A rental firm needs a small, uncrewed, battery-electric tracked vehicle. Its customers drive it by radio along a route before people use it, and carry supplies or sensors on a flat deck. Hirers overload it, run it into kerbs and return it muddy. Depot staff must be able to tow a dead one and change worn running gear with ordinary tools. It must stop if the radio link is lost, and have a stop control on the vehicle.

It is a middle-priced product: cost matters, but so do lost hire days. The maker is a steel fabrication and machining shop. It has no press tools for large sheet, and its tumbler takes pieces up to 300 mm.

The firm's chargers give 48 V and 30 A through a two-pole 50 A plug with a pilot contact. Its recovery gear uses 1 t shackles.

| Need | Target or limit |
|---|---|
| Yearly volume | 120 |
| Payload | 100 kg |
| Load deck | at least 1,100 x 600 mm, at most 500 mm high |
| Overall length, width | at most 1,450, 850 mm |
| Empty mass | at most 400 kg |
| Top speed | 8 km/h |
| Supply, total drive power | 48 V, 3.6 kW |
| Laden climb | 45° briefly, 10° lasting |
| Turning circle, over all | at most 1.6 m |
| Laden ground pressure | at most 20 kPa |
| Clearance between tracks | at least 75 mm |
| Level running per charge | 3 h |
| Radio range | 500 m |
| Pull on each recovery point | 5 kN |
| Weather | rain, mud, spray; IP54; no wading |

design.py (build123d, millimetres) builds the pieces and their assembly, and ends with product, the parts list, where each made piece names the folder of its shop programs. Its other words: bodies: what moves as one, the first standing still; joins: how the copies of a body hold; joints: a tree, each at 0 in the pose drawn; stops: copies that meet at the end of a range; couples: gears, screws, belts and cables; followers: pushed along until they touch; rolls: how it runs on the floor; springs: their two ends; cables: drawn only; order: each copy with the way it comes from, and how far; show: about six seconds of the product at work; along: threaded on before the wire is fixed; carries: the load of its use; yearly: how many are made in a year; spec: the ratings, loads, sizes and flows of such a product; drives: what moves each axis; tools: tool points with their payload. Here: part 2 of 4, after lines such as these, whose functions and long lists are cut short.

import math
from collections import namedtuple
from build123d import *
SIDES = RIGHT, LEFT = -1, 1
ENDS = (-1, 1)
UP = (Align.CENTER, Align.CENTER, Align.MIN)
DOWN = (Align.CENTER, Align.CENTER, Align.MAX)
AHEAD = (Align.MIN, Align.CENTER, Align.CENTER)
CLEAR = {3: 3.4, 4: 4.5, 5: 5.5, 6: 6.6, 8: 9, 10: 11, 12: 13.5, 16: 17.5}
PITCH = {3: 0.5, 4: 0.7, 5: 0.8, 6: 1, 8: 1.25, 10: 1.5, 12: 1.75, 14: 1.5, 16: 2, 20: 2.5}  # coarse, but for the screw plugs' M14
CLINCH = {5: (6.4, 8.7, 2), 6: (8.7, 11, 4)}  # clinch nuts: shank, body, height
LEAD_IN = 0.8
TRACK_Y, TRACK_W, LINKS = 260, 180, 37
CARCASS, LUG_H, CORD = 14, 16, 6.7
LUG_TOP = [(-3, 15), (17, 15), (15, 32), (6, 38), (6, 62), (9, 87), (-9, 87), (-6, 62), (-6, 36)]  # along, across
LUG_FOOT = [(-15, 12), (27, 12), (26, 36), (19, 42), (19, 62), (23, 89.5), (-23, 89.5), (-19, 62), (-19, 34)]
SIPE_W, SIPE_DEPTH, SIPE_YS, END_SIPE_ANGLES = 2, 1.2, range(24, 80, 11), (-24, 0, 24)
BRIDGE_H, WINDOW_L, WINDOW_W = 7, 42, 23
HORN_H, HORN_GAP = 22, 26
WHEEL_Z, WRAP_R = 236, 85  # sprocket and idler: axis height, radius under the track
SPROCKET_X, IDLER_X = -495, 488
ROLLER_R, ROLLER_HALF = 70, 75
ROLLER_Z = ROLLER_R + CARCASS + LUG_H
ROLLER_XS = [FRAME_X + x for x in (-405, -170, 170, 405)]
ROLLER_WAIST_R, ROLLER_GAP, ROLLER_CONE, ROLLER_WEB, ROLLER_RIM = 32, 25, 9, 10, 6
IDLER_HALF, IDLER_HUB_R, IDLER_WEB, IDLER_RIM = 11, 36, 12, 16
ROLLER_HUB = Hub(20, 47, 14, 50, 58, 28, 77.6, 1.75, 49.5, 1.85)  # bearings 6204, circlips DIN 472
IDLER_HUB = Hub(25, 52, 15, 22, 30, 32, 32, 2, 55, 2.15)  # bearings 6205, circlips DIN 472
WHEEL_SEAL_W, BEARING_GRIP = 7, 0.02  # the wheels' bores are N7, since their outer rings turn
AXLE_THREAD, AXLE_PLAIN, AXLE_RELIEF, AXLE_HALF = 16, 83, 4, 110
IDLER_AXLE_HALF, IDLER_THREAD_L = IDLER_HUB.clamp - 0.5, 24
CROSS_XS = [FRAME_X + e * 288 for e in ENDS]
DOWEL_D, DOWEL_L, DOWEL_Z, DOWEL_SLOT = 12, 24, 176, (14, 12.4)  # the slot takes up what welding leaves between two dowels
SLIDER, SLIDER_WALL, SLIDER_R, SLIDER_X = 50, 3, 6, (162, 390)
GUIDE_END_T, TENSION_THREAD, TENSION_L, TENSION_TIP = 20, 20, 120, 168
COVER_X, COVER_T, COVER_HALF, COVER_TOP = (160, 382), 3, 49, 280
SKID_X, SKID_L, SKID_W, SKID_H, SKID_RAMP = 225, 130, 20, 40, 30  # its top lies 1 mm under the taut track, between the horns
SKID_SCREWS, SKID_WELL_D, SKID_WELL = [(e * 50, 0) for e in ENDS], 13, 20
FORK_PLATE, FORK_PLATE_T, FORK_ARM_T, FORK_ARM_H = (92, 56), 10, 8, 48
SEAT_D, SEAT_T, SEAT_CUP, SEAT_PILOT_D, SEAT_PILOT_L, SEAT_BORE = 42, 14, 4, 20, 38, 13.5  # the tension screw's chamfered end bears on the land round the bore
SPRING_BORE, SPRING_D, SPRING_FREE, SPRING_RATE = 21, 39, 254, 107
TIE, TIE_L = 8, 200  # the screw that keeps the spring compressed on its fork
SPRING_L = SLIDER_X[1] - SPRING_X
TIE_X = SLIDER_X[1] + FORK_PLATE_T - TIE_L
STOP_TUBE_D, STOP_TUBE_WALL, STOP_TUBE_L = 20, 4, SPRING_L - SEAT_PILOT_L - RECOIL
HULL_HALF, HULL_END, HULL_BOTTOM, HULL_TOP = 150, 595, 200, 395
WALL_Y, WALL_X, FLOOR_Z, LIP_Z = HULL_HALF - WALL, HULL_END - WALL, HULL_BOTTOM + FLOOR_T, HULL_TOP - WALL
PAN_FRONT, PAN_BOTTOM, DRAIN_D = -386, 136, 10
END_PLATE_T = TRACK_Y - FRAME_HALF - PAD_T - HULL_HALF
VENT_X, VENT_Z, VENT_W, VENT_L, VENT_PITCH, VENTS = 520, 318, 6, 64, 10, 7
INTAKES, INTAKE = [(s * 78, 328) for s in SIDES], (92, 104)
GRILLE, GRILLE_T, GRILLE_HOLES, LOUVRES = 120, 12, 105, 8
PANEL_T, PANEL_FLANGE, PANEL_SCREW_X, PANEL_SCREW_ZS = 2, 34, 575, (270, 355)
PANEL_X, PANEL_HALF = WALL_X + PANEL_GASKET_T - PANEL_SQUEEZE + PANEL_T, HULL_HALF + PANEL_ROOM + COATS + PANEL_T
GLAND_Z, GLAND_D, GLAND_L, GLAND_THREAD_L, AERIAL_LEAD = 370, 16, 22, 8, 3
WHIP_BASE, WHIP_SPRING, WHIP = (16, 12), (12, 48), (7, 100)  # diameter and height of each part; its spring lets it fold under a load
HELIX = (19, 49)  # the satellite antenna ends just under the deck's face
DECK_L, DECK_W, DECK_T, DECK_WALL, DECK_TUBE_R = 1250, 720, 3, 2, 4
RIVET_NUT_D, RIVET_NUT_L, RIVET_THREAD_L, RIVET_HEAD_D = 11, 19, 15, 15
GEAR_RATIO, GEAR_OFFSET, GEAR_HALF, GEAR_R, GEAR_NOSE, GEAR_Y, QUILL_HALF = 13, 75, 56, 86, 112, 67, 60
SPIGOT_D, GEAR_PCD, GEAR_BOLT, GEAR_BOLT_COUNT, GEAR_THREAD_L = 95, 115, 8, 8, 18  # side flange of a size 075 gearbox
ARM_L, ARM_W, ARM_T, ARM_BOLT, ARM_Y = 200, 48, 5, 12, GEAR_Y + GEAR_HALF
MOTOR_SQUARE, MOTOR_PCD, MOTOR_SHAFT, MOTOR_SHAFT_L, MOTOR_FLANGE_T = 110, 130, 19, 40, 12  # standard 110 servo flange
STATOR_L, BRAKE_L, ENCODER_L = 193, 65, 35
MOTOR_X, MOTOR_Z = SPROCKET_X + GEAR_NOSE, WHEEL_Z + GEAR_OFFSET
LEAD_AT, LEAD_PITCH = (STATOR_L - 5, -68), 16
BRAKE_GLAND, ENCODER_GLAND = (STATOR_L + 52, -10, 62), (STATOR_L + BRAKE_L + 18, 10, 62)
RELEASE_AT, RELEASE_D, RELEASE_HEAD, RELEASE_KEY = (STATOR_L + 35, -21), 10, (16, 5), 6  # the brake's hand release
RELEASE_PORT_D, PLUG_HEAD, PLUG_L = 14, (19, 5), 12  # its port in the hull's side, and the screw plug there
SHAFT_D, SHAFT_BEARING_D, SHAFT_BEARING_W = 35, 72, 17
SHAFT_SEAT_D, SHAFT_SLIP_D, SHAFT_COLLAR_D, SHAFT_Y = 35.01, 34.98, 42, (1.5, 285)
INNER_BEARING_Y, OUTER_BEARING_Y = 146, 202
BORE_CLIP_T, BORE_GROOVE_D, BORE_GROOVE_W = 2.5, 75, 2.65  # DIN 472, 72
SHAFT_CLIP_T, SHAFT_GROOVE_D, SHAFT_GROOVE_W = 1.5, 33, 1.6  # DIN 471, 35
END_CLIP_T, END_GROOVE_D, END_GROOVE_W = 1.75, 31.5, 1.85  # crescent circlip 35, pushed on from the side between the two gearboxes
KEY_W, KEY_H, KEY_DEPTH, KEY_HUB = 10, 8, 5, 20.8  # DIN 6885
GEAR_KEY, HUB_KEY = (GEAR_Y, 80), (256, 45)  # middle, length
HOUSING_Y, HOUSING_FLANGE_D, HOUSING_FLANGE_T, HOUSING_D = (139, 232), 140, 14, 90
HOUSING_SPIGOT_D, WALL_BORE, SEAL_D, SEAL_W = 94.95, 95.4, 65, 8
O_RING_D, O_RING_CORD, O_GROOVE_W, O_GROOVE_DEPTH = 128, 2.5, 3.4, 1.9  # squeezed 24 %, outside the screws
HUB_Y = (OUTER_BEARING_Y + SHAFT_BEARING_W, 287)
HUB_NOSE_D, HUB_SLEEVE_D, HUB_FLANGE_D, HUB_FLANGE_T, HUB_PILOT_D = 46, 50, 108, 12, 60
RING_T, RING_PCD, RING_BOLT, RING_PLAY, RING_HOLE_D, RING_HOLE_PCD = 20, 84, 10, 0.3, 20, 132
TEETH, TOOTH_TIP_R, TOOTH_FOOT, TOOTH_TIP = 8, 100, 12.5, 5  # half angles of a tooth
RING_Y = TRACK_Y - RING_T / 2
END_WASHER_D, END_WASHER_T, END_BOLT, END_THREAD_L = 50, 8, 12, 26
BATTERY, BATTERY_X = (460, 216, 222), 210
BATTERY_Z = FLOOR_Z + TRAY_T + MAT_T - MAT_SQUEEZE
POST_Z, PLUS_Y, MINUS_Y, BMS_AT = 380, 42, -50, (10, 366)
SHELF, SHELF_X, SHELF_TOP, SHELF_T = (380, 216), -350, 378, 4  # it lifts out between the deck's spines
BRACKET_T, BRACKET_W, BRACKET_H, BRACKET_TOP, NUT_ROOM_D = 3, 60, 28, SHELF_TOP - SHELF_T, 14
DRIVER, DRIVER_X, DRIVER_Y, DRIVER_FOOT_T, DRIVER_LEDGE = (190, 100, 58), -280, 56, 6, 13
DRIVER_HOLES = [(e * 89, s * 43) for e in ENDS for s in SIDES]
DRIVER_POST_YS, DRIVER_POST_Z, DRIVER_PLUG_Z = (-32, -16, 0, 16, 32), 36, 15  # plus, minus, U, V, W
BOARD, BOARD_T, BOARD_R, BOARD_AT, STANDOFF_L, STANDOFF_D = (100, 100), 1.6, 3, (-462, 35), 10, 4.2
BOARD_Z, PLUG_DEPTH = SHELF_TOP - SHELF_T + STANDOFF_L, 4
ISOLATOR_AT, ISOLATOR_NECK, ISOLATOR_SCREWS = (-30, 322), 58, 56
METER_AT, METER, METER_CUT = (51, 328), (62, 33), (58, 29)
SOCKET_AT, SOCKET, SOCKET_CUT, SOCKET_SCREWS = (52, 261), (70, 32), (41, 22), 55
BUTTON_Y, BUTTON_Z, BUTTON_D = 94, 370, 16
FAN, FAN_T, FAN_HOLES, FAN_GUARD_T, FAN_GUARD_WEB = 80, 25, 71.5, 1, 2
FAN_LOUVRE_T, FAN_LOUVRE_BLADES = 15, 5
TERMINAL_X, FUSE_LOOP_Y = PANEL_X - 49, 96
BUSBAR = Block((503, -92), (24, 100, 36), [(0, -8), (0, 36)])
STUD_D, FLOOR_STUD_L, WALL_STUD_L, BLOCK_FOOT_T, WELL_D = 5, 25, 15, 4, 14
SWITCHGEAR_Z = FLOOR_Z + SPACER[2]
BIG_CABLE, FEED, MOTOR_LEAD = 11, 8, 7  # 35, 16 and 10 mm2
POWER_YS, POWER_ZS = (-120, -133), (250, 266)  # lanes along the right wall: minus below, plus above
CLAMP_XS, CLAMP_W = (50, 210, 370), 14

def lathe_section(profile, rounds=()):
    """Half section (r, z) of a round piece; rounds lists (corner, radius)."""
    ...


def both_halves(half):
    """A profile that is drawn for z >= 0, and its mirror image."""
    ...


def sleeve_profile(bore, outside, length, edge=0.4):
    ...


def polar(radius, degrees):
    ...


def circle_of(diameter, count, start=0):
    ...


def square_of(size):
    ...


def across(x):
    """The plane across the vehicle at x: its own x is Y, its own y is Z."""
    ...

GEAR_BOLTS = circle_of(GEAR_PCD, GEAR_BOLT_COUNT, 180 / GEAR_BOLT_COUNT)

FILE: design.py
def make_fork_arm():
    reach = IDLER_X - SLIDER_X[1] - FORK_PLATE_T
    with BuildPart() as arm:
        with BuildSketch():
            Rectangle(reach, FORK_ARM_H, align=(Align.MAX, Align.CENTER))
            Circle(FORK_ARM_H / 2)
            Circle(CLEAR[AXLE_THREAD] / 2, mode=Mode.SUBTRACT)
        extrude(amount=FORK_ARM_T)
    return arm.part


SEAT_OUTSIDE = [(SEAT_PILOT_D / 2 - 2, SEAT_T + SEAT_PILOT_L), (SEAT_PILOT_D / 2, SEAT_T + SEAT_PILOT_L - 2), (SEAT_PILOT_D / 2, SEAT_T),
                (SEAT_D / 2 - LEAD_IN, SEAT_T), (SEAT_D / 2, SEAT_T - LEAD_IN), (SEAT_D / 2, LEAD_IN), (SEAT_D / 2 - LEAD_IN, 0)]
SEAT_CUP_D, SEAT_LIP = TENSION_THREAD + 1, TIE_X - TENSION_TIP + SEAT_CUP


def make_spring_seat():
    """The tension screw pushes in its cup; the tie screw's head slides in its bore."""
    with BuildPart() as seat:
        revolve(lathe_section([(0, SEAT_T + SEAT_PILOT_L), *SEAT_OUTSIDE, (0, 0)]), Axis.Z)
        for d, depth in ((SEAT_CUP_D, SEAT_CUP), (SEAT_BORE, SEAT_LIP), (CLEAR[TIE], SEAT_T + SEAT_PILOT_L)):
            Cylinder(d / 2, depth, align=UP, mode=Mode.SUBTRACT)
    return seat.part


def make_stop_tube():
    """Guides the spring, and ends its stroke against the seat. Its weld lies in a chamfer and is dressed flush, so that the spring seats."""
    with BuildPart() as tube:
        add(ring(STOP_TUBE_D - 2 * STOP_TUBE_WALL, STOP_TUBE_D, STOP_TUBE_L))
        chamfer(tube.faces().sort_by(Axis.Z)[0].outer_wire().edges(), STOP_TUBE_WALL / 2)
    return tube.part


def make_recoil_spring():
    return ring(SPRING_BORE, SPRING_D, SPRING_L)


# ================================================================ rollers and idlers

def bearing_bore(hub):
    """One half of a wheel's through bore, from the groove to the mouth. The bearing stops on the circlip, and the seal on the bearing."""
    r, groove, stop = (hub.outside - BEARING_GRIP) / 2, hub.groove_d / 2, hub.seat - hub.width
    return [(r, stop - hub.groove_w), (groove, stop - hub.groove_w), (groove, stop), (r, stop), (r, hub.half - LEAD_IN), (r + LEAD_IN, hub.half)]


ROLLER_DISH = [(ROLLER_WAIST_R - 1, ROLLER_HUB.half), (ROLLER_WAIST_R, ROLLER_GAP + ROLLER_WEB),
               (ROLLER_R - ROLLER_RIM - 2, ROLLER_GAP + ROLLER_CONE + ROLLER_WEB - 2), (ROLLER_R - ROLLER_RIM, ROLLER_HALF)]
ROLLER_FLANK = [(ROLLER_R, ROLLER_GAP + ROLLER_CONE), (ROLLER_WAIST_R, ROLLER_GAP)]
ROLLER_EDGE, CAST_FILLET = 1.5, 4
ROLLER_FILLETS = [((r, e * z), CAST_FILLET) for e in ENDS for r, z in (*ROLLER_DISH[1:3], ROLLER_FLANK[1])]


def make_road_roller():
    """Two dished wheels on one hub; the track's horns pass between them."""
    tread = [(ROLLER_R - ROLLER_EDGE, ROLLER_HALF), (ROLLER_R, ROLLER_HALF - ROLLER_EDGE)]
    with BuildPart() as roller:
        revolve(lathe_section(both_halves(bearing_bore(ROLLER_HUB) + ROLLER_DISH + tread + ROLLER_FLANK), ROLLER_FILLETS), Axis.Z)
    return roller.part


IDLER_DISH = [(IDLER_HUB_R - 1, IDLER_HUB.half), (IDLER_HUB_R, IDLER_WEB / 2), (WRAP_R - IDLER_RIM - 6, IDLER_WEB / 2), (WRAP_R - IDLER_RIM, IDLER_HALF)]
IDLER_FILLETS = [((r, e * z), CAST_FILLET) for e in ENDS for r, z in IDLER_DISH[1:3]]


def make_idler():
    """Its rim runs on the track's cores, between the horns."""
    tread = [(WRAP_R - ROLLER_EDGE, IDLER_HALF), (WRAP_R, IDLER_HALF - ROLLER_EDGE)]
    with BuildPart() as idler:
        revolve(lathe_section(both_halves(bearing_bore(IDLER_HUB) + IDLER_DISH + tread), IDLER_FILLETS), Axis.Z)
    return idler.part


AXLE_SLIP, AXLE_RELIEF_D = 0.02, 13
ROLLER_AXLE_END = [(AXLE_THREAD / 2 - 1.5, AXLE_HALF), (AXLE_THREAD / 2, AXLE_HALF - 1.5), (AXLE_THREAD / 2, AXLE_PLAIN + AXLE_RELIEF),
                   (AXLE_RELIEF_D / 2, AXLE_PLAIN + AXLE_RELIEF), (AXLE_RELIEF_D / 2, AXLE_PLAIN), ((ROLLER_HUB.bore - AXLE_SLIP) / 2 - LEAD_IN, AXLE_PLAIN),
                   ((ROLLER_HUB.bore - AXLE_SLIP) / 2, AXLE_PLAIN - LEAD_IN)]


def make_roller_axle():
    with BuildPart() as axle:
        revolve(lathe_section(both_halves([(0, AXLE_HALF), *ROLLER_AXLE_END])), Axis.Z)
    return axle.part


def make_idler_axle():
    """Tapped M16 from both ends."""
    with BuildPart() as axle:
        revolve(lathe_section(sleeve_profile(AXLE_THREAD, IDLER_HUB.bore - AXLE_SLIP, 2 * IDLER_AXLE_HALF, LEAD_IN)), Axis.Z)
        with BuildSketch(Plane.XY.offset(IDLER_AXLE_HALF)):
            Circle(AXLE_THREAD / 2)
            Circle((AXLE_THREAD - PITCH[AXLE_THREAD]) / 2, mode=Mode.SUBTRACT)
        extrude(amount=IDLER_AXLE_HALF - IDLER_THREAD_L, both=True)
    return axle.part


SLEEVE_PLAY, COLLAR_EDGE = 0.2, 0.6


def collar_profile(hub):
    """Clamps a bearing's inner ring, and is the hardened and ground running face of its seal."""
    return sleeve_profile(hub.bore + SLEEVE_PLAY, hub.collar, hub.clamp - hub.seat, COLLAR_EDGE)


def spacer_profile(hub):
    return sleeve_profile(hub.bore + SLEEVE_PLAY, hub.collar, 2 * (hub.seat - hub.width))


def turned(profile):
    with BuildPart() as piece:
        revolve(lathe_section(profile), Axis.Z)
    return piece.part


def make_roller_collar():
    return turned(collar_profile(ROLLER_HUB))


def make_roller_spacer():
    return turned(spacer_profile(ROLLER_HUB))


def make_idler_collar():
    return turned(collar_profile(IDLER_HUB))


def make_idler_spacer():
    return turned(spacer_profile(IDLER_HUB))


# ================================================================ final drive

HOUSING_SHOULDER, HOUSING_FACE = OUTER_BEARING_Y + SHAFT_BEARING_W, HULL_HALF + HOUSING_FLANGE_T
HOUSING_OUTSIDE = [(HOUSING_SPIGOT_D / 2 - LEAD_IN, HOUSING_Y[0]), (HOUSING_SPIGOT_D / 2, HOUSING_Y[0] + LEAD_IN), (HOUSING_SPIGOT_D / 2, HULL_HALF),
                   (HOUSING_FLANGE_D / 2 - LEAD_IN, HULL_HALF), (HOUSING_FLANGE_D / 2, HULL_HALF + LEAD_IN), (HOUSING_FLANGE_D / 2, HOUSING_FACE - LEAD_IN),
                   (HOUSING_FLANGE_D / 2 - LEAD_IN, HOUSING_FACE), (HOUSING_D / 2, HOUSING_FACE), (HOUSING_D / 2, HOUSING_Y[1] - 3), (HOUSING_D / 2 - 3, HOUSING_Y[1])]
HOUSING_SEAT_R = SHAFT_BEARING_D / 2  # H7: the outer rings stand still, between the shoulder and a circlip
HOUSING_BORE = [(HOUSING_SEAT_R + LEAD_IN, HOUSING_Y[0]), (HOUSING_SEAT_R, HOUSING_Y[0] + LEAD_IN), (HOUSING_SEAT_R, HOUSING_SHOULDER),
                (SEAL_D / 2, HOUSING_SHOULDER), (SEAL_D / 2, HOUSING_Y[1] - LEAD_IN), (SEAL_D / 2 + LEAD_IN, HOUSING_Y[1])]


def make_bearing_housing():
    with BuildPart() as housing:
        revolve(lathe_section(HOUSING_OUTSIDE + HOUSING_BORE[::-1], [((HOUSING_D / 2, HOUSING_FACE), 3)]), Axis.Z)
        with Locations((0, 0, INNER_BEARING_Y)):
            Cylinder(BORE_GROOVE_D / 2, BORE_GROOVE_W, align=DOWN, mode=Mode.SUBTRACT)
        with BuildSketch(Plane.XY.offset(HULL_HALF)):
            Circle(O_RING_D / 2 + O_GROOVE_W)
            Circle(O_RING_D / 2, mode=Mode.SUBTRACT)
        extrude(amount=O_GROOVE_DEPTH, mode=Mode.SUBTRACT)
        with Locations([(x, y, HOUSING_FACE) for x, y in GEAR_BOLTS]):
            Hole(CLEAR[GEAR_BOLT] / 2, HOUSING_FLANGE_T)
    return housing.part


SEAT_START = INNER_BEARING_Y - 6
SHAFT_INNER = [(SHAFT_SLIP_D / 2 - 1, SHAFT_Y[0]), (SHAFT_SLIP_D / 2, SHAFT_Y[0] + 1), (SHAFT_SLIP_D / 2, SEAT_START), (SHAFT_SEAT_D / 2, SEAT_START + 1),
               (SHAFT_SEAT_D / 2, INNER_BEARING_Y + SHAFT_BEARING_W), (SHAFT_COLLAR_D / 2, INNER_BEARING_Y + SHAFT_BEARING_W)]
SHAFT_OUTER = [(SHAFT_SLIP_D / 2 - 1, SHAFT_Y[1]), (SHAFT_SLIP_D / 2, SHAFT_Y[1] - 1), (SHAFT_SLIP_D / 2, HUB_Y[0]), (SHAFT_SEAT_D / 2, HUB_Y[0] - 1),
               (SHAFT_SEAT_D / 2, OUTER_BEARING_Y), (SHAFT_COLLAR_D / 2, OUTER_BEARING_Y)]
END_DRILL, END_DRILL_L = END_BOLT - PITCH[END_BOLT], END_THREAD_L + 6
SHAFT_CLIP_YS = (INNER_BEARING_Y - SHAFT_CLIP_T, GEAR_Y + QUILL_HALF)  # behind the inner bearing, and as the gearbox's shoulder
SHAFT_GROOVES = [(SHAFT_GROOVE_D, INNER_BEARING_Y - SHAFT_GROOVE_W, SHAFT_GROOVE_W), (SHAFT_GROOVE_D, GEAR_Y + QUILL_HALF, SHAFT_GROOVE_W),
                 (END_GROOVE_D, GEAR_Y - QUILL_HALF - END_GROOVE_W, END_GROOVE_W)]  # diameter, start, width


def make_drive_shaft():
    tapped = [(END_BOLT / 2, SHAFT_Y[1]), (END_BOLT / 2, SHAFT_Y[1] - END_THREAD_L), (END_DRILL / 2, SHAFT_Y[1] - END_THREAD_L),
              (END_DRILL / 2, SHAFT_Y[1] - END_DRILL_L), (0, SHAFT_Y[1] - END_DRILL_L - 0.18 * END_DRILL)]
    with BuildPart() as shaft:
        revolve(lathe_section([(0, SHAFT_Y[0]), *SHAFT_INNER, *SHAFT_OUTER[::-1], *tapped]), Axis.Z)
        for d, start, width in SHAFT_GROOVES:
            with BuildSketch(Plane.XY.offset(start)):
                Circle(SHAFT_D)
                Circle(d / 2, mode=Mode.SUBTRACT)
            extrude(amount=width, mode=Mode.SUBTRACT)
        with BuildSketch(across(SHAFT_D / 2 - KEY_DEPTH)):
            for middle, length in (GEAR_KEY, HUB_KEY):
                with Locations((0, middle)):
                    SlotOverall(length, KEY_W, rotation=90)
        extrude(amount=KEY_H, mode=Mode.SUBTRACT)
    return shaft.part


HUB_INBOARD = [(HUB_NOSE_D / 2, HUB_Y[0]), (HUB_SLEEVE_D / 2, HUB_Y[0] + 4), (HUB_SLEEVE_D / 2, RING_Y - HUB_FLANGE_T),
               (HUB_FLANGE_D / 2 - LEAD_IN, RING_Y - HUB_FLANGE_T), (HUB_FLANGE_D / 2, RING_Y - HUB_FLANGE_T + LEAD_IN)]
HUB_OUTBOARD = [(HUB_PILOT_D / 2 - 2, HUB_Y[1]), (HUB_PILOT_D / 2, HUB_Y[1] - 2), (HUB_PILOT_D / 2, RING_Y), (HUB_FLANGE_D / 2 - LEAD_IN, RING_Y),
                (HUB_FLANGE_D / 2, RING_Y - LEAD_IN)]
RING_BOLTS = circle_of(RING_PCD, 6, 30)


def make_sprocket_hub():
    """Its nose clamps the outer bearing's inner ring, and leads the seal's lips onto the sleeve."""
    bore = [(SHAFT_D / 2 + LEAD_IN, HUB_Y[1]), (SHAFT_D / 2, HUB_Y[1] - LEAD_IN), (SHAFT_D / 2, HUB_Y[0] + LEAD_IN), (SHAFT_D / 2 + LEAD_IN, HUB_Y[0])]
    with BuildPart() as hub:
        revolve(lathe_section(HUB_INBOARD + HUB_OUTBOARD[::-1] + bore), Axis.Z)
        with Locations((0, 0, HUB_Y[0])):
            Box(KEY_HUB, KEY_W, HUB_Y[1] - HUB_Y[0], align=(Align.MIN, Align.CENTER, Align.MIN), mode=Mode.SUBTRACT)
        with Locations([(x, y, RING_Y) for x, y in RING_BOLTS]):
            Hole(RING_BOLT / 2, HUB_FLANGE_T)  # M10
    return hub.part


def make_sprocket():
    """Eight teeth at the track's 72 mm pitch; the cores seat on the root circle."""
    with BuildPart() as sprocket:
        with BuildSketch() as outline:
            Circle(WRAP_R)
            with PolarLocations(0, TEETH, start_angle=180 / TEETH):
                Polygon((0, 0), polar(WRAP_R, -TOOTH_FOOT), polar(TOOTH_TIP_R, -TOOTH_TIP), polar(TOOTH_TIP_R, TOOTH_TIP), polar(WRAP_R, TOOTH_FOOT), align=None)
            fillet(outline.vertices().filter_by(lambda v: math.hypot(v.X, v.Y) > WRAP_R + 1), 4)
            Circle((HUB_PILOT_D + RING_PLAY) / 2, mode=Mode.SUBTRACT)
            with Locations(RING_BOLTS):
                Circle(CLEAR[RING_BOLT] / 2, mode=Mode.SUBTRACT)
            with Locations(circle_of(RING_HOLE_PCD, TEETH, 180 / TEETH)):
                Circle(RING_HOLE_D / 2, mode=Mode.SUBTRACT)
        extrude(amount=RING_T)
    return sprocket.part


def make_end_washer():
    with BuildPart() as washer:
        with BuildSketch():
            Circle(END_WASHER_D / 2)
            Circle(CLEAR[END_BOLT] / 2, mode=Mode.SUBTRACT)
        extrude(amount=END_WASHER_T)
    return washer.part


# ================================================================ standard parts

def ring(bore, outside, length):
    with BuildPart() as part:
        with BuildSketch():
            Circle(outside / 2)
            Circle(bore / 2, mode=Mode.SUBTRACT)
        extrude(amount=length)
    return part.part


def hexagon(across_flats):
    with BuildSketch() as section:
        RegularPolygon(across_flats / 2, 6, major_radius=False)
    return section.sketch


def shank(d, length):
    return [(0, -length), (d / 2 - 0.5, -length), (d / 2, 0.5 - length), (d / 2, 0)]


def make_cap_screw(d, length):
    """ISO 4762"""
    head, key = {4: (7, 3), 5: (8.5, 4), 6: (10, 5), 8: (13, 6), 10: (16, 8), 12: (18, 10), 16: (24, 14)}[d]
    with BuildPart() as screw:
        revolve(lathe_section([*shank(d, length), (head / 2, 0), (head / 2, 0.9 * d), (head / 2 - 0.09 * d, d), (0, d)]), Axis.Z)
        extrude(Plane.XY.offset(d) * hexagon(key), amount=-0.55 * d, mode=Mode.SUBTRACT)
    return screw.part


def make_button_screw(d, length):
    """ISO 7380"""
    head, high, key = {3: (5.7, 1.65, 2), 4: (7.6, 2.2, 2.5), 5: (9.5, 2.75, 3), 8: (14, 4.4, 5)}[d]
    with BuildPart() as screw:
        with BuildSketch(Plane.XZ):
            with BuildLine():
                rim = Polyline((0.6 * key, high), (0, high), *shank(d, length), (head / 2, 0), (head / 2, 0.15 * high))
                RadiusArc(rim @ 0, rim @ 1, 0.55 * head)
            make_face()
        revolve(axis=Axis.Z)
        extrude(Plane.XY.offset(high) * hexagon(key), amount=-0.6 * high, mode=Mode.SUBTRACT)
    return screw.part


def chamfered_hexagon(across_flats, high):
    r = across_flats / 2
    with BuildPart() as body:
        extrude(hexagon(across_flats), amount=high)
        revolve(lathe_section([(0, 0), (r, 0), (1.2 * r, 0.1 * r), (1.2 * r, high - 0.1 * r), (r, high), (0, high)]), Axis.Z, mode=Mode.INTERSECT)
    return body.part


def make_hex_bolt(d, length, across_flats, high):
    """ISO 4017"""
    with BuildPart() as bolt:
        add(chamfered_hexagon(across_flats, high))
        revolve(lathe_section([*shank(d, length), (0, 0)]), Axis.Z)
    return bolt.part


def make_nut(d, across_flats, high, insert=0):
    """Plain, or with the crown of a nylon insert."""
    with BuildPart() as nut:
        add(chamfered_hexagon(across_flats, high))
        if insert:
            with Locations((0, 0, high)):
                Cone(0.47 * across_flats, 0.4 * across_flats, insert, align=UP)
        Hole(d / 2)
    return nut.part


def make_rivet_nut(head):
    """M8, closed end, with a spacer head of that height; z = 0 is the face under it."""
    r = RIVET_NUT_D / 2
    return turned([(4, head), (RIVET_HEAD_D / 2, head), (RIVET_HEAD_D / 2, 0), (r, 0), (r, 1 - RIVET_NUT_L), (r - 0.6, -RIVET_NUT_L),
                   (0, -RIVET_NUT_L), (0, -RIVET_THREAD_L - 2), (4, -RIVET_THREAD_L)])


def make_clinch_nut(d):
    neck, body, high = CLINCH[d]
    return turned([(d / 2, high), (body / 2, high), (body / 2, 0), (neck / 2, 0), (neck / 2, -0.9), (d / 2, -0.9)])


def make_stud(length):
    """Self-clinching, flush with the sheet's far face."""
    return turned([(0, 0), (STUD_D / 2, 0), (STUD_D / 2, length - 0.6), (STUD_D / 2 - 0.6, length), (0, length)])


def make_drain_valve(sheet):
    """A rubber cup with a slit that opens outward. It snaps into a hole in that sheet, whose outer face is z = 0."""
    r = DRAIN_D / 2
    return turned([(0, -3), (r + 1, -3), (r + 3, 0), (r, 0), (r, sheet), (r + 0.6, sheet), (r - 0.5, sheet + 2), (r - 1.5, sheet + 2), (r - 1.5, -1.5), (0, -1.5)])


def make_release_plug():
    """The key that takes it out also turns the brake's release."""
    head, high = PLUG_HEAD[0] / 2, PLUG_HEAD[1]
    with BuildPart() as plug:
        revolve(lathe_section([*shank(RELEASE_PORT_D, PLUG_L), (head, 0), (head, high - 1), (head - 1, high), (0, high)]), Axis.Z)
        extrude(Plane.XY.offset(high) * hexagon(RELEASE_KEY), amount=-RELEASE_KEY, mode=Mode.SUBTRACT)
    return plug.part


def make_dowel():
    r = DOWEL_D / 2
    return turned([(0, 0), (0.8 * r, 0), (r, 1.2), (r, DOWEL_L - 1.2), (0.8 * r, DOWEL_L), (0, DOWEL_L)])


def make_inner_ring(bore, outside, width):
    return ring(bore, bore + 0.32 * (outside - bore), width)


def make_outer_ring(bore, outside, width):
    return ring(bore + 0.32 * (outside - bore) + 0.6, outside, width)


def make_shaft_ring(d, play=0):
    """A ring of either bearing of the drive shaft, from its bore or its outside to the raceway; balls or rollers go with the inner ring."""
    land, crown, side = 25 + 5 * play, 31 + play, SHAFT_BEARING_W / 4 - play
    return turned([(d / 2, SHAFT_BEARING_W), (d / 2, 0), (land, 0), (land, side), (crown, side), (crown, SHAFT_BEARING_W - side), (land, SHAFT_BEARING_W - side),
                   (land, SHAFT_BEARING_W)])

def make_circlip(groove_d, band, thickness, gap=0.15):
    """In a bore (band is negative) or on a shaft, as it sits in its groove; gap is the opening, as a share of its diameter."""
    small, large = sorted((groove_d, groove_d + 2 * band))
    with BuildPart() as clip:
        add(ring(small, large, thickness))
        Box(large, gap * large, thickness, align=(Align.MIN, Align.CENTER, Align.MIN), mode=Mode.SUBTRACT)
    return clip.part


def make_lip_seal(shaft, outside, width):
    """DIN 3760 AS: a sealing lip and a dust lip."""
    r0, r1 = shaft / 2, outside / 2
    return turned([(r1, 0), (r1, width), (r0, width), (r0, width - 0.6), (r0 + 1.5, width - 2), (r0, 2), (r0, 1.5), (r0 + 2.5, 1), (r0 + 2.5, width - 2),
                   (r1 - 2, width - 2), (r1 - 2, 0)])


def make_o_ring():
    with BuildPart() as seal:
        Torus((O_RING_D + O_RING_CORD) / 2, O_RING_CORD / 2)
    return seal.part


def make_key(length):
    """DIN 6885 A, lying along Z on its underside."""
    with BuildPart() as key:
        with BuildSketch(across(0)):
            SlotOverall(length, KEY_W, rotation=90)
        extrude(amount=KEY_H)
    return key.part


# ================================================================ track

TRACK_WHEELS = [(SPROCKET_X, WHEEL_Z, WRAP_R), (IDLER_X, WHEEL_Z, WRAP_R), (ROLLER_XS[-1], ROLLER_Z, ROLLER_R), (ROLLER_XS[0], ROLLER_Z, ROLLER_R)]


def track_line(offset):
    """Straights and arcs of the loop, at that distance outside the wheels, from the top of the sprocket forward."""
    pairs = list(zip(TRACK_WHEELS, TRACK_WHEELS[1:] + TRACK_WHEELS[:1]))
    normals = [math.degrees(math.atan2(b[1] - a[1], b[0] - a[0]) + math.acos((a[2] - b[2]) / math.dist(a[:2], b[:2]))) for a, b in pairs]
    spot = lambda wheel, angle: Vector(*wheel[:2]) + Vector(*polar(wheel[2] + offset, angle))
    edges = []
    for (a, b), here, then in zip(pairs, normals, normals[1:] + normals[:1]):
        edges.append(Edge.make_line(spot(a, here), spot(b, here)))
        edges.append(Edge.make_three_point_arc(spot(b, here), spot(b, here - (here - then) % 360 / 2), spot(b, then)))
    return Wire(edges)


def link_places(shift):
    """A plane on the cord line for each link, x along the track and z outward."""
    cords = track_line(CORD)
    spots = [(cords.position_at((k + shift) / LINKS), cords.tangent_at((k + shift) / LINKS)) for k in range(LINKS)]
    return [Plane((p.X, 0, p.Y), x_dir=(t.X, 0, t.Y), z_dir=(-t.Y, 0, t.X)) for p, t in spots]


def tread_and_horns():
    """One link: a pair of siped lugs with the low bridge over the core between them, and a pair of guide horns."""
    base = CARCASS - CORD
    with BuildPart() as link:
        for outline, z in ((LUG_FOOT, base - 4), (LUG_TOP, base + LUG_H)):
            with BuildSketch(Plane.XY.offset(z)):
                Polygon(*outline, align=None)
        loft(ruled=True)
        with Locations([(0, y, base + LUG_H) for y in SIPE_YS]):
            Box(WINDOW_L, SIPE_W, 2 * SIPE_DEPTH, mode=Mode.SUBTRACT)
        with BuildSketch(Plane.XZ.offset(-TRACK_W / 2)), Locations((0, base + 2 * LUG_H - 2)):  # those on its end fan out toward the carcass
            for angle in END_SIPE_ANGLES:
                with PolarLocations(22, 1, start_angle=angle - 90):
                    Rectangle(LUG_H - 2, SIPE_W)
        extrude(amount=3.5, mode=Mode.SUBTRACT)
        with BuildSketch(Plane.XZ.offset(-HORN_GAP / 2)):
            Polygon((-15, -2), (-6, -CORD - HORN_H), (6, -CORD - HORN_H), (15, -2), align=None)
        extrude(amount=12, dir=(0, 1, 0))
        mirror(about=Plane.XZ)
        with BuildSketch(Plane.XZ):
            Polygon((-12, base - 4), (-5, base + BRIDGE_H), (9, base + BRIDGE_H), (14, base - 4), align=None)
        extrude(amount=22, both=True)
    return link.part


def make_track():
    with BuildPart() as track:
        with BuildSketch(Plane.XZ):
            add(Face(track_line(CARCASS)))
            add(Face(track_line(0)), mode=Mode.SUBTRACT)
        extrude(amount=TRACK_W / 2, both=True)
        with Locations(link_places(0.5)):
            Box(WINDOW_L, WINDOW_W, 2 * CARCASS, mode=Mode.SUBTRACT)
        link = tread_and_horns()
        with Locations(link_places(0)):
            add(link)
        if track.part.bounding_box().min.Z < -0.01:  # the floor flattens a lug that rolls over it
            Box(DECK_L, DECK_W, LUG_H, align=DOWN, mode=Mode.SUBTRACT)
    return track.part


# ================================================================ motors and gearboxes

def rod(start, way, d, length):
    """A round feature that starts at a point and runs along a direction."""
    return Solid.make_cylinder(d / 2, length, Plane(start, z_dir=way))


X, Y, Z = (1, 0, 0), (0, 1, 0), (0, 0, 1)
BACK, RIGHTWARD, BELOW = (-1, 0, 0), (0, -1, 0), (0, 0, -1)
MOTOR_BOLTS = circle_of(MOTOR_PCD, 4, 45)
PINION_D, CROWN_D, JOURNAL_D, QUILL_D, RUN = 32, 116, 36, 50, 0.1


def make_gearbox():
    """Output along Y through the origin; input along X above it. Both side faces are alike."""
    with BuildPart() as case:
        with BuildSketch(Plane.XZ):
            RectangleRounded(2 * GEAR_R, 2 * GEAR_R, GEAR_R - 10)
        extrude(amount=GEAR_HALF - 14, both=True)
        add(rod((0, -GEAR_HALF, 0), Y, HOUSING_FLANGE_D, 2 * GEAR_HALF))
        add(rod((0, -GEAR_HALF - 3, 0), Y, SPIGOT_D - 0.05, 2 * GEAR_HALF + 6))
        add(rod((-72, 0, GEAR_OFFSET), X, 80, 72 + GEAR_NOSE))
        with BuildSketch(across(GEAR_NOSE)):
            with Locations((0, GEAR_OFFSET)):
                RectangleRounded(MOTOR_SQUARE, MOTOR_SQUARE, 8)
        extrude(amount=-16)
        add(rod((GEAR_NOSE, 0, GEAR_OFFSET), BACK, SPIGOT_D, 4), mode=Mode.SUBTRACT)
        add(rod((GEAR_NOSE, 0, GEAR_OFFSET), BACK, JOURNAL_D + RUN, GEAR_NOSE + 60), mode=Mode.SUBTRACT)
        add(rod((0, -20, 0), Y, CROWN_D + 8, 40), mode=Mode.SUBTRACT)
        add(rod((0, -GEAR_R, 0), Y, QUILL_D + RUN, 2 * GEAR_R), mode=Mode.SUBTRACT)
        add([rod((GEAR_NOSE, y, GEAR_OFFSET + z), BACK, 8, 16) for y, z in MOTOR_BOLTS], mode=Mode.SUBTRACT)
        add([rod((x, s * GEAR_HALF, z), (0, -s, 0), GEAR_BOLT, GEAR_THREAD_L) for s in SIDES for x, z in GEAR_BOLTS], mode=Mode.SUBTRACT)
    return case.part


def make_gearbox_output():
    with BuildPart() as quill:
        add(rod((0, -QUILL_HALF, 0), Y, QUILL_D, 2 * QUILL_HALF))
        add(rod((0, -19.8, 0), Y, CROWN_D, 39.6))
        add(rod((0, -GEAR_R, 0), Y, SHAFT_D, 2 * GEAR_R), mode=Mode.SUBTRACT)
        Box(KEY_HUB, 2 * GEAR_R, KEY_W, align=AHEAD, mode=Mode.SUBTRACT)
    return quill.part


def make_gearbox_input():
    """Its origin is the middle of the motor flange."""
    with BuildPart() as pinion:
        add(rod((-3, 0, 0), BACK, JOURNAL_D, 70))
        add(rod((-4.2, 0, 0), BACK, PINION_D, GEAR_NOSE + 40))
        add(rod((-GEAR_NOSE - 59.8, 0, 0), X, JOURNAL_D, 20))
        add(rod((0, 0, 0), BACK, MOTOR_SHAFT, MOTOR_SHAFT_L + 5), mode=Mode.SUBTRACT)
        Box(MOTOR_SHAFT_L + 5, 6, 12.3, align=(Align.MAX, Align.CENTER, Align.MIN), mode=Mode.SUBTRACT)
    return pinion.part


def make_torque_arm():
    """It lies on the gearbox's outer face; the tapped sleeve of its rubber bush reaches the wall."""
    with BuildPart() as arm:
        with BuildSketch():
            Circle(HOUSING_FLANGE_D / 2)
            SlotCenterPoint((ARM_L / 2, 0), (ARM_L, 0), ARM_W)
            Circle(SPIGOT_D / 2, mode=Mode.SUBTRACT)
            with Locations(GEAR_BOLTS):
                Circle(CLEAR[GEAR_BOLT] / 2, mode=Mode.SUBTRACT)
        extrude(amount=ARM_T)
        with Locations((ARM_L, 0)):
            Cylinder(ARM_W / 2 - 4, WALL_Y - ARM_Y - 3, align=UP)
            Cylinder(ARM_BOLT, WALL_Y - ARM_Y, align=UP)
            Cylinder(ARM_BOLT / 2, WALL_Y - ARM_Y, align=UP, mode=Mode.SUBTRACT)
    return arm.part


def motor_section():
    """The square frame with its corners cut back, so that a key reaches the flange screws."""
    with BuildSketch() as section:
        Rectangle(MOTOR_SQUARE, MOTOR_SQUARE)
        Rectangle(MOTOR_SQUARE + 2, MOTOR_SQUARE + 2, rotation=45, mode=Mode.INTERSECT)
    return section.sketch


def make_motor_stator():
    with BuildPart() as stator:
        with BuildSketch(across(0)):
            RectangleRounded(MOTOR_SQUARE, MOTOR_SQUARE, 8)
            with Locations(MOTOR_BOLTS):
                Circle(CLEAR[8] / 2, mode=Mode.SUBTRACT)
        extrude(amount=MOTOR_FLANGE_T)
        extrude(across(0) * motor_section(), amount=STATOR_L)
        add(rod((0, 0, 0), BACK, SPIGOT_D - 0.05, 3))
        with Locations((LEAD_AT[0] - 8, 0, -MOTOR_SQUARE / 2)):
            Box(44, 46, 24, align=(Align.MAX, Align.CENTER, Align.MAX))
        add([rod((LEAD_AT[0], k * LEAD_PITCH, LEAD_AT[1]), BACK, 12, 10) for k in (-1, 0, 1)])
        add(rod((-3, 0, 0), X, 25 + RUN, STATOR_L + 3), mode=Mode.SUBTRACT)
        add(rod((30, 0, 0), X, 62, STATOR_L - 55), mode=Mode.SUBTRACT)
    return stator.part


def make_motor_rotor():
    with BuildPart() as rotor:
        add(rod((-3, 0, 0), BACK, MOTOR_SHAFT, MOTOR_SHAFT_L))
        with Locations((-3 - MOTOR_SHAFT_L / 2, 0, 0)):
            Box(30, 6, 12, align=UP)
        add(rod((-3, 0, 0), X, 25, STATOR_L + BRAKE_L + 20))
        add(rod((30.2, 0, 0), X, 61, STATOR_L - 55.4))
        add(rod((STATOR_L + 8, 0, 0), X, 84, 8))  # brake disc
        add(rod((STATOR_L + BRAKE_L + 10, 0, 0), X, 50, 2))  # code disc
    return rotor.part


def make_motor_brake():
    with BuildPart() as brake:
        extrude(across(STATOR_L) * motor_section(), amount=BRAKE_L)
        add(rod(BRAKE_GLAND, BELOW, 12, 10))
        add(rod((RELEASE_AT[0], -MOTOR_SQUARE / 2, RELEASE_AT[1]), Y, RELEASE_HEAD[0] + 4, MOTOR_SQUARE))
        add(rod((RELEASE_AT[0], -MOTOR_SQUARE / 2, RELEASE_AT[1]), Y, RELEASE_D + RUN, MOTOR_SQUARE), mode=Mode.SUBTRACT)
        add(rod((STATOR_L, 0, 0), X, 88, 16.3), mode=Mode.SUBTRACT)
        add(rod((STATOR_L, 0, 0), X, 28, BRAKE_L), mode=Mode.SUBTRACT)
    return brake.part


def make_brake_release():
    """The brake's cam shaft, with a hexagon socket at each end. A quarter turn lifts the armature off the disc, and holds it there."""
    head, neck, tip = RELEASE_HEAD[0] / 2, MOTOR_SQUARE / 2 + RUN, MOTOR_SQUARE / 2 + RELEASE_HEAD[1]
    with BuildPart() as release:
        revolve(lathe_section(both_halves([(0, tip), (head, tip), (head, neck), (RELEASE_D / 2, neck)])), Axis.Z)
        for e in ENDS:
            extrude(Plane.XY.offset(e * tip) * hexagon(RELEASE_KEY), amount=RELEASE_KEY, dir=(0, 0, -e), mode=Mode.SUBTRACT)
    return release.part


def make_motor_encoder():
    with BuildPart() as encoder:
        extrude(across(STATOR_L + BRAKE_L) * motor_section(), amount=ENCODER_L)
        fillet(encoder.edges().group_by(Axis.X)[-1], 6)
        add(rod(ENCODER_GLAND, BELOW, 12, 10))
        add(rod((STATOR_L + BRAKE_L, 0, 0), X, 60, ENCODER_L - 8), mode=Mode.SUBTRACT)
    return encoder.part


# ================================================================ electrical units
# A terminal is (where its cable ends, the way the cable leaves, the cable's diameter), about the unit's own origin.

def lugs(terminals, length=18):
    """The crimped barrels and plugs in which a unit's cables end."""
    return [rod(at, tuple(-v for v in way), d + 2, length) for at, way, d in terminals.values()]


def make_block(unit, terminals):
    """A covered unit, with a well for the nut or screw of each foot."""
    with BuildPart() as block:
        Box(*unit.size, align=UP)
        fillet(block.edges().filter_by(Axis.Z), 3)
        add(lugs(terminals))
        with Locations([(x, y, unit.size[2]) for x, y in unit.holes]):
            CounterBoreHole(CLEAR[5] / 2, WELL_D / 2, unit.size[2] - BLOCK_FOOT_T)
    return block.part


LUG_X, LUG_Z = BATTERY[0] / 2 + 14, 29
BATTERY_ENDS = dict(plus=((LUG_X, PLUS_Y, POST_Z - BATTERY_Z - 28), BELOW, BIG_CABLE), minus=((LUG_X, MINUS_Y, POST_Z - BATTERY_Z - 28), BELOW, BIG_CABLE),
                    data=((BATTERY[0] / 2 + 18, BMS_AT[0], BMS_AT[1] - BATTERY_Z), X, 5))


def make_battery():
    """A steel case with two lifting recesses, and its posts on the front."""
    with BuildPart() as battery:
        Box(*BATTERY, align=UP)
        fillet(battery.edges(), 5)
        with Locations([(e * 150, 0, BATTERY[2]) for e in ENDS]):
            Box(40, 100, 14, align=DOWN, mode=Mode.SUBTRACT)
            Box(12, 100, 5, align=DOWN)
        for y in (PLUS_Y, MINUS_Y):
            add([rod((BATTERY[0] / 2, y, POST_Z - BATTERY_Z), X, 26, 6), rod((BATTERY[0] / 2, y, POST_Z - BATTERY_Z), X, 17, 22)])
        add(lugs(BATTERY_ENDS, 24))
    return battery.part


FUSE_ENDS = dict(inlet=((-50, 0, LUG_Z), BACK, BIG_CABLE), outlet=((22, 20, 23), Y, BIG_CABLE), charge=((-36, -11, 40), Z, 5))
FUSE_BOX_ENDS = dict(inlet=((-42, 0, 31), BACK, BIG_CABLE), left=((-10, -28, 40), Z, FEED), right=((6, -28, 40), Z, FEED), converter=((-26, 12, 40), Z, 4))
BUSBAR_ENDS = dict(battery=((-15, MINUS_Y - BUSBAR.at[1], LUG_Z), BACK, BIG_CABLE), charge=((0, 20, 40), Z, 5), converter=((0, 8, 40), Z, 4),
                   left=((-15, POWER_YS[0] - BUSBAR.at[1], LUG_Z), BACK, FEED), right=((-15, POWER_YS[1] - BUSBAR.at[1], LUG_Z), BACK, FEED))
CONTACTOR_ENDS = {"left inlet": ((-10, -4, 44), Z, FEED), "right inlet": ((6, -4, 44), Z, FEED), "left": ((-38, -16, 44), BACK, FEED),
                  "right": ((-38, -28, 44), BACK, FEED), "coil": ((-26, 8, 44), Z, 4)}
RELAY_ENDS = dict(inlet=((-2, -12, 30), Z, 5), outlet=((-16, -4, 30), Z, 5), pilot=((-2, 8, 30), Z, 3), sense=((-32, 16, 15), BACK, 3))
RESISTOR_ENDS = dict(leads=((86, 13, 10), X, 4))
CONVERTER_ENDS = dict(plus=((38, -6, 16), X, 4), minus=((38, 4, 16), X, 4), meter=((38, 14, 16), X, 4), outlet=((8, 38, 7), Y, 5))

DRIVER_NOSE = DRIVER[0] / 2 - DRIVER_LEDGE
DRIVER_ENDS = {**{name: ((DRIVER_NOSE + 18, y, DRIVER_POST_Z), X, MOTOR_LEAD) for name, y in zip(("plus", "minus", "U", "V", "W"), DRIVER_POST_YS)},
               **{name: ((DRIVER_NOSE + 10, y, DRIVER_PLUG_Z), X, d) for name, y, d in (("chopper", -28, 4), ("brake", -8, 4), ("encoder", 8, 5))},
               "control": ((-DRIVER_NOSE - 10, 0, BOARD_Z + BOARD_T + 3 - SHELF_TOP), BACK, 6)}


def make_driver():
    with BuildPart() as driver:
        with BuildSketch():
            RectangleRounded(*DRIVER[:2], 4)
            with Locations(DRIVER_HOLES):
                Circle(CLEAR[5] / 2, mode=Mode.SUBTRACT)
        extrude(amount=DRIVER_FOOT_T)
        Box(2 * DRIVER_NOSE, DRIVER[1] - 4, DRIVER[2], align=UP)
        with Locations([(0, 10 * k, DRIVER[2]) for k in range(-4, 5)]):
            Box(DRIVER[0], 7, 15, align=DOWN, mode=Mode.SUBTRACT)
        add(lugs(DRIVER_ENDS, 20))
    return driver.part


def make_receiver(size):
    with BuildPart() as receiver:
        Box(*size, align=UP)
        fillet(receiver.edges().filter_by(Axis.Z), 3)
    return receiver.part


def make_fan():
    with BuildPart() as fan:
        with BuildSketch():
            RectangleRounded(FAN, FAN, 4)
            Circle(FAN / 2 - 2, mode=Mode.SUBTRACT)
            with Locations(square_of(FAN_HOLES)):
                Circle(CLEAR[4] / 2, mode=Mode.SUBTRACT)
        extrude(amount=FAN_T)
        Cylinder(16, FAN_T, align=UP)
        with Locations((0, 0, FAN_T / 2)), PolarLocations(26, 7):
            Box(26, 16, 1.5, rotation=(40, 0, 0))
    return fan.part


def make_fan_guard():
    with BuildPart() as guard:
        with BuildSketch():
            for r in range(FAN // 2 - 1, 8, -7):
                Circle(r)
                Circle(r - FAN_GUARD_WEB, mode=Mode.SUBTRACT)
            for turn in (45, -45):
                Rectangle(FAN_HOLES * math.sqrt(2), FAN_GUARD_WEB, rotation=turn)
            with Locations(square_of(FAN_HOLES)):
                Circle(4)
                Circle(CLEAR[4] / 2, mode=Mode.SUBTRACT)
        extrude(amount=FAN_GUARD_T)
    return guard.part


def make_fan_louvre():
    """Between the wall (z = 0) and the fan. Its blades overlap, and shed what comes in at the slots back out through their lower ends."""
    window = ((VENTS - 1) * VENT_PITCH + VENT_W, VENT_L)
    with BuildPart() as louvre:
        with Locations((0, 0, FAN_LOUVRE_T / 2)), GridLocations(0, VENT_L / FAN_LOUVRE_BLADES, 1, FAN_LOUVRE_BLADES):
            Box(window[0] + 2, 19.5, 1.2, rotation=(45, 0, 0))
        with BuildSketch():
            RectangleRounded(FAN, FAN, 4)
            Rectangle(*window, mode=Mode.SUBTRACT)
            with Locations(square_of(FAN_HOLES)):
                Circle(CLEAR[4] / 2, mode=Mode.SUBTRACT)
        extrude(amount=FAN_LOUVRE_T)
    return louvre.part


def make_grille():
    """Louvres that shed water outward and downward, in front of a filter mat; they unclip from outside to change it."""
    with BuildPart() as grille:
        with BuildSketch():
            RectangleRounded(GRILLE, GRILLE, 5)
            Rectangle(*INTAKE, mode=Mode.SUBTRACT)
            with Locations(square_of(GRILLE_HOLES)):
                Circle(CLEAR[4] / 2, mode=Mode.SUBTRACT)
        extrude(amount=GRILLE_T)
        with Locations((0, 0, GRILLE_T / 2)), GridLocations(0, INTAKE[1] / LOUVRES, 1, LOUVRES):
            Box(INTAKE[0] + 2, 15, 1.5, rotation=(-40, 0, 0))
    return grille.part


def make_cable_clamp(reach, high):
    """A self-adhesive base with a loop for the cables; it stands on its base, and they run along X."""
    with BuildPart() as clamp:
        Box(2 * CLAMP_W, high + 8, 1.5, align=UP)
        with BuildSketch(across(0)):
            RectangleRounded(high + 3, reach, 2, align=(Align.CENTER, Align.MIN))
            with Locations((0, 1.5)):
                Rectangle(high, reach - 3, align=(Align.CENTER, Align.MIN), mode=Mode.SUBTRACT)
        extrude(amount=CLAMP_W / 2, both=True)
    return clamp.part


# Units in a wall have their origin on its outer face; their Z points out of the hull, their X to the left on the panel, their Y up.
ISOLATOR_BODY, ISOLATOR_DEPTH, ISOLATOR_NECK_H = 70, 40, 10
KNOB_H, KNOB_STEM, KNOB_COLLAR, KNOB_COLLAR_Z = 26, 14, 20, (-10, -5)  # the deck's edge stands 2 mm ahead of the knob
ISOLATOR_ENDS = {name: ((20, z, TERMINAL_X - PANEL_X), X, BIG_CABLE) for name, z in (("inlet", -20), ("outlet", 18))}


def make_isolator():
    with BuildPart() as isolator:
        with BuildSketch(Plane.XY.offset(-PANEL_T)):
            RectangleRounded(ISOLATOR_BODY, ISOLATOR_BODY, 7)
        extrude(amount=-ISOLATOR_DEPTH)
        add([rod((x, y, -PANEL_T), BELOW, 4, 14) for x, y in square_of(ISOLATOR_SCREWS)], mode=Mode.SUBTRACT)
        r, (low, high) = ISOLATOR_NECK / 2, KNOB_COLLAR_Z
        revolve(lathe_section([(0, -PANEL_T), (r, -PANEL_T), (r, 3), (r - 4, ISOLATOR_NECK_H - 1), (r - 6, ISOLATOR_NECK_H), (0, ISOLATOR_NECK_H)]), Axis.Z)
        add([rod((0, 0, high), Z, KNOB_STEM + RUN, KNOB_H), rod((0, 0, low - RUN), Z, KNOB_COLLAR + RUN, high - low + 2 * RUN)], mode=Mode.SUBTRACT)
        add([rod((0, at[1], -PANEL_T - ISOLATOR_DEPTH), BELOW, 18, 15) for at, _, _ in ISOLATOR_ENDS.values()])
        add(lugs(ISOLATOR_ENDS, 20))
    return isolator.part


def make_isolator_knob():
    (low, high), foot, waist = KNOB_COLLAR_Z, ISOLATOR_NECK_H + RUN, ISOLATOR_NECK_H + 6
    with BuildPart() as knob:
        revolve(lathe_section([(0, low), (KNOB_COLLAR / 2, low), (KNOB_COLLAR / 2, high), (KNOB_STEM / 2, high), (KNOB_STEM / 2, foot), (21, foot), (19, waist),
                               (16, KNOB_H), (0, KNOB_H)], [((16, KNOB_H), 2)]), Axis.Z)
        with Locations([(0, s * 30, waist) for s in SIDES]):
            Cylinder(18, KNOB_H, align=UP, mode=Mode.SUBTRACT)
    return knob.part


def make_meter():
    """Bezel with its display and two keys; a barbed leaf on each side snaps behind the panel."""
    x = METER_CUT[0] / 2
    with BuildPart() as meter:
        with BuildSketch():
            RectangleRounded(*METER, 2)
        extrude(amount=3)
        with Locations((-3, -1, 3)):
            Box(36, 17, 0.6, align=DOWN, mode=Mode.SUBTRACT)
        add([rod((24, s * 6.5, 3), Z, 7, 1.2) for s in SIDES])
        Box(METER_CUT[0] - 6, METER_CUT[1] - 0.4, 24, align=DOWN)
        with BuildSketch(Plane.XZ):
            Polygon((x - 1.2, 0), (x - 0.2, 0), (x - 0.2, -PANEL_T), (x + 0.6, -PANEL_T), (x - 0.4, -12), (x - 3.2, -20), (x - 3.2, -18), (x - 1.2, -11), align=None)
            mirror(about=Plane.YZ)
        extrude(amount=6, both=True)
    return meter.part


SOCKET_T, SOCKET_DEPTH, PILOT_Z = 5, 45, 7


def make_socket():
    """Two-pole 50 A socket in a panel frame, with a pilot contact between its poles."""
    with BuildPart() as socket:
        with BuildSketch():
            RectangleRounded(*SOCKET, 5)
            with GridLocations(SOCKET_SCREWS, 0, 2, 1):
                Circle(CLEAR[4] / 2, mode=Mode.SUBTRACT)
        extrude(amount=SOCKET_T)
        with BuildSketch():
            RectangleRounded(SOCKET_CUT[0] - 0.6, SOCKET_CUT[1] - 0.6, 2)
        extrude(amount=-SOCKET_DEPTH)
        with Locations([(s * 9, 0, SOCKET_T) for s in SIDES]):
            Box(16, 16, 24, align=DOWN, mode=Mode.SUBTRACT)
        with Locations([(s * 9, -4, -19) for s in SIDES]):
            Box(7, 2, 16, align=UP)
        add(rod((0, PILOT_Z, SOCKET_T), BELOW, 3, 24), mode=Mode.SUBTRACT)
    return socket.part


BUTTON_DEPTH, STOP_DEPTH, SMA_D, SMA_DEPTH = 32, 46, 6.35, 14


def make_push_button():
    r = BUTTON_D / 2
    return turned([(0, -BUTTON_DEPTH), (r - 1, -BUTTON_DEPTH), (r - 1, -16), (r, -15), (r, 0), (r + 1.5, 0), (r + 1.5, 1), (r - 0.5, 2.2), (r - 2, 2.2), (r - 2, 1),
                   (r - 2.6, 1), (r - 2.6, 2), (0, 2)])


def make_stop_button():
    return turned([(0, -STOP_DEPTH), (10, -STOP_DEPTH), (10, -19), (11, -18), (11, 0), (15, 0), (15, 4), (12, 12), (0, 12)])


def make_stop_mushroom():
    with BuildPart() as head:
        revolve(lathe_section([(0, 12), (9, 12), (9, 18), (20, 19), (20, 27), (0, 30)], [((20, 27), 3)]), Axis.Z)
    return head.part


SMA_STUD = [(0, -SMA_DEPTH), (SMA_D / 2, -SMA_DEPTH), (SMA_D / 2, 0)]


def make_radio_antenna():
    (base, base_top), (spring, spring_top), (whip, top) = ((d / 2, z) for d, z in (WHIP_BASE, WHIP_SPRING, WHIP))
    return turned([*SMA_STUD, (base, 0), (base, base_top), (spring, base_top), (spring, spring_top), (whip, spring_top + 4), (whip - 1, top - 1), (0, top)])


def make_satellite_antenna():
    r, top = HELIX[0] / 2, HELIX[1]
    with BuildPart() as antenna:
        revolve(lathe_section([*SMA_STUD, (r, 0), (r - 1, top), (0, top)], [((r - 1, top), r / 2)]), Axis.Z)
    return antenna.part


def make_gland():
    """Its split insert seals both antenna leads."""
    r = GLAND_D / 2
    with BuildPart() as gland:
        revolve(lathe_section([(0, -GLAND_THREAD_L), (r, -GLAND_THREAD_L), (r, GLAND_L - 4), (r - 2, GLAND_L), (0, GLAND_L)]), Axis.Z)
        for z, high in ((0, 3.5), (6, 11)):
            with Locations((0, 0, z)):
                add(chamfered_hexagon(19, high))
        with Locations([(s * AERIAL_LEAD, 0) for s in SIDES]):
            Cylinder(AERIAL_LEAD / 2 + RUN, 2 * GLAND_L, mode=Mode.SUBTRACT)
    return gland.part


# ================================================================ transmitter, lying on the deck

TRANSMITTER_FACE, TRANSMITTER_SEAM, CONSOLE_H = 76, 66, 9


def make_transmitter():
    with BuildPart() as case:
        for z, length, width, radius in ((0, 98, 146, 18), (22, 104, 162, 22), (32, 108, 210, 46), (TRANSMITTER_FACE, 112, 222, 52)):
            with BuildSketch(Plane.XY.offset(z)):
                RectangleRounded(length, width, radius)
        loft(ruled=True)
        fillet(case.edges().group_by(Axis.Z)[-1], 4)
        with BuildSketch(Plane.XY.offset(TRANSMITTER_SEAM)):  # the seam between tub and lid
            Rectangle(130, 240)
            RectangleRounded(109, 217, 50, mode=Mode.SUBTRACT)
        extrude(amount=1, mode=Mode.SUBTRACT)
        with BuildSketch(Plane.XY.offset(TRANSMITTER_SEAM)), Locations([(e * 52, s * 45) for e in ENDS for s in SIDES]):  # the guard's bosses
            RectangleRounded(14, 26, 4)
        extrude(amount=TRANSMITTER_FACE - TRANSMITTER_SEAM)
        with BuildSketch(Plane.XY.offset(TRANSMITTER_FACE)), Locations((3, 0)):  # the console between the sticks
            RectangleRounded(30, 72, 5)
        extrude(amount=CONSOLE_H, taper=10)
        with Locations((56, 0, TRANSMITTER_FACE - 22)):  # the recess of its rating plate
            Box(5, 36, 20, mode=Mode.SUBTRACT)
    return case.part


def make_transmitter_guard():
    """Two handles that flare out over the sticks, joined by a rail along each long side."""
    foot = TRANSMITTER_FACE
    with BuildPart() as guard:
        with BuildSketch(across(0)) as side:
            with BuildLine():
                FilletPolyline((-1, foot + 6), (48, foot + 6), (72, foot + 37), (150, foot + 44), radius=20)
                offset(amount=6, kind=Kind.INTERSECTION)
            make_face()
        extrude(amount=70, both=True)
        with BuildSketch():
            RectangleRounded(110, 260, 40)
            RectangleRounded(86, 232, 28, mode=Mode.SUBTRACT)
        extrude(amount=200, mode=Mode.INTERSECT)
        split(bisect_by=Plane.XZ, keep=Keep.BOTTOM)
        mirror(about=Plane.XZ)
    return guard.part


def make_transmitter_stick():
    return turned([(0, 0), (19, 0), (19, 3), (12, 7), (8, 12), (3, 14), (3, 22), (5, 32), (3, 36), (0, 36)])


def make_transmitter_switch():
    return turned([(0, 0), (6, 0), (6, 3), (3, 4), (2, 8), (2.5, 16), (0, 17)])


def make_transmitter_stop():
    return turned([(0, 0), (8, 0), (8, 7), (12, 8), (12, 14), (9, 17), (0, 17)])


# ================================================================ places

STANCE = Rot(0, 0, -90)  # the vehicle stands on the floor with its front toward -y


def stood(point):
    """A point or direction of the vehicle, as it stands on the floor."""
    return [round(v, 4) for v in (STANCE * Pos(*point)).position]


def facing(origin, way):
    """Stands a piece at a point with its Z along a direction; its X stays along the vehicle, or points left if Z points forward and right if Z points back."""
    return Plane(origin, x_dir=(0, way[0], 0) if way[0] else X, z_dir=way).location


def outboard(side, x, y, z):
    """At y from the vehicle's middle on that side, with Z outward."""
    return facing((x, side * y, z), (0, side, 0))


def inboard(side, x, y, z):
    return facing((x, side * y, z), (0, -side, 0))


def on_shaft(y, spots=((0, 0),)):
    """On each side's sprocket shaft."""
    return [outboard(s, SPROCKET_X, y, WHEEL_Z) * Pos(*spot) for s in SIDES for spot in spots]


def on_track(x, z=0):
    return [Pos(x, s * TRACK_Y, z) for s in SIDES]


def along_guide(x, way=X):
    return [facing((x, s * TRACK_Y, WHEEL_Z), way) for s in SIDES]


ROLLERS = [(x, s * TRACK_Y, ROLLER_Z) for s in SIDES for x in ROLLER_XS]
IDLERS = [(IDLER_X, s * TRACK_Y, WHEEL_Z) for s in SIDES]


def centred(wheels, shift=0):
    return [facing((x, y + shift, z), Y) for x, y, z in wheels]


def both_ends(wheels, distance):
    """On the right and the left end of each wheel's axle, facing away from the wheel."""
    return [facing((x, y + e * distance, z), (0, e, 0)) for x, y, z in wheels for e in ENDS]


def on_panel(at, spots=((0, 0),), depth=0, way=X):
    return [facing((PANEL_X + depth, at[0] + y, at[1] + z), way) for y, z in spots]


def on_panel_screws(y):
    return [outboard(s, PANEL_SCREW_X, y, z) for s in SIDES for z in PANEL_SCREW_ZS]


def on_intakes(depth=0, spots=((0, 0),)):
    return [facing((-HULL_END - depth, y + dy, z + dz), BACK) for y, z in INTAKES for dy, dz in spots]


def on_rear_wall(z, inside=False):
    return facing((-WALL_X, 0, z), X) if inside else facing((-HULL_END, 0, z), BACK)


def on_fans(depth=0, spots=((0, 0),)):
    """On each wall's slots, with Y up."""
    return [inboard(s, VENT_X + x, WALL_Y - depth, VENT_Z + z) * Rot(0, 0, turn) for s, turn in zip(SIDES, (180, 0)) for x, z in spots]


def on_skids(z, way=Z):
    return [facing((SKID_X + x, s * TRACK_Y + y, COVER_TOP + z), way) for s in SIDES for x, y in SKID_SCREWS]


def on_floor(unit):
    return Pos(*unit.at, SWITCHGEAR_Z)


def on_sink(unit):
    return Pos(*unit.at, HULL_BOTTOM)


JOINTS = [(s, x) for s in SIDES for x in CROSS_XS]
PAD_FACE = HULL_HALF + END_PLATE_T
DOUBLERS = [inboard(s, SPROCKET_X, WALL_Y, WHEEL_Z) * Rot(0, 0, turn) for s, turn in zip(SIDES, (-90, 0))]
BRACKETS = [Pos(SHELF_X, s * WALL_Y, BRACKET_TOP) * Rot(0, 0, turn) for s, turn in zip(SIDES, (180, 0))]
MOTORS = [Pos(MOTOR_X, s * GEAR_Y, MOTOR_Z) for s in SIDES]
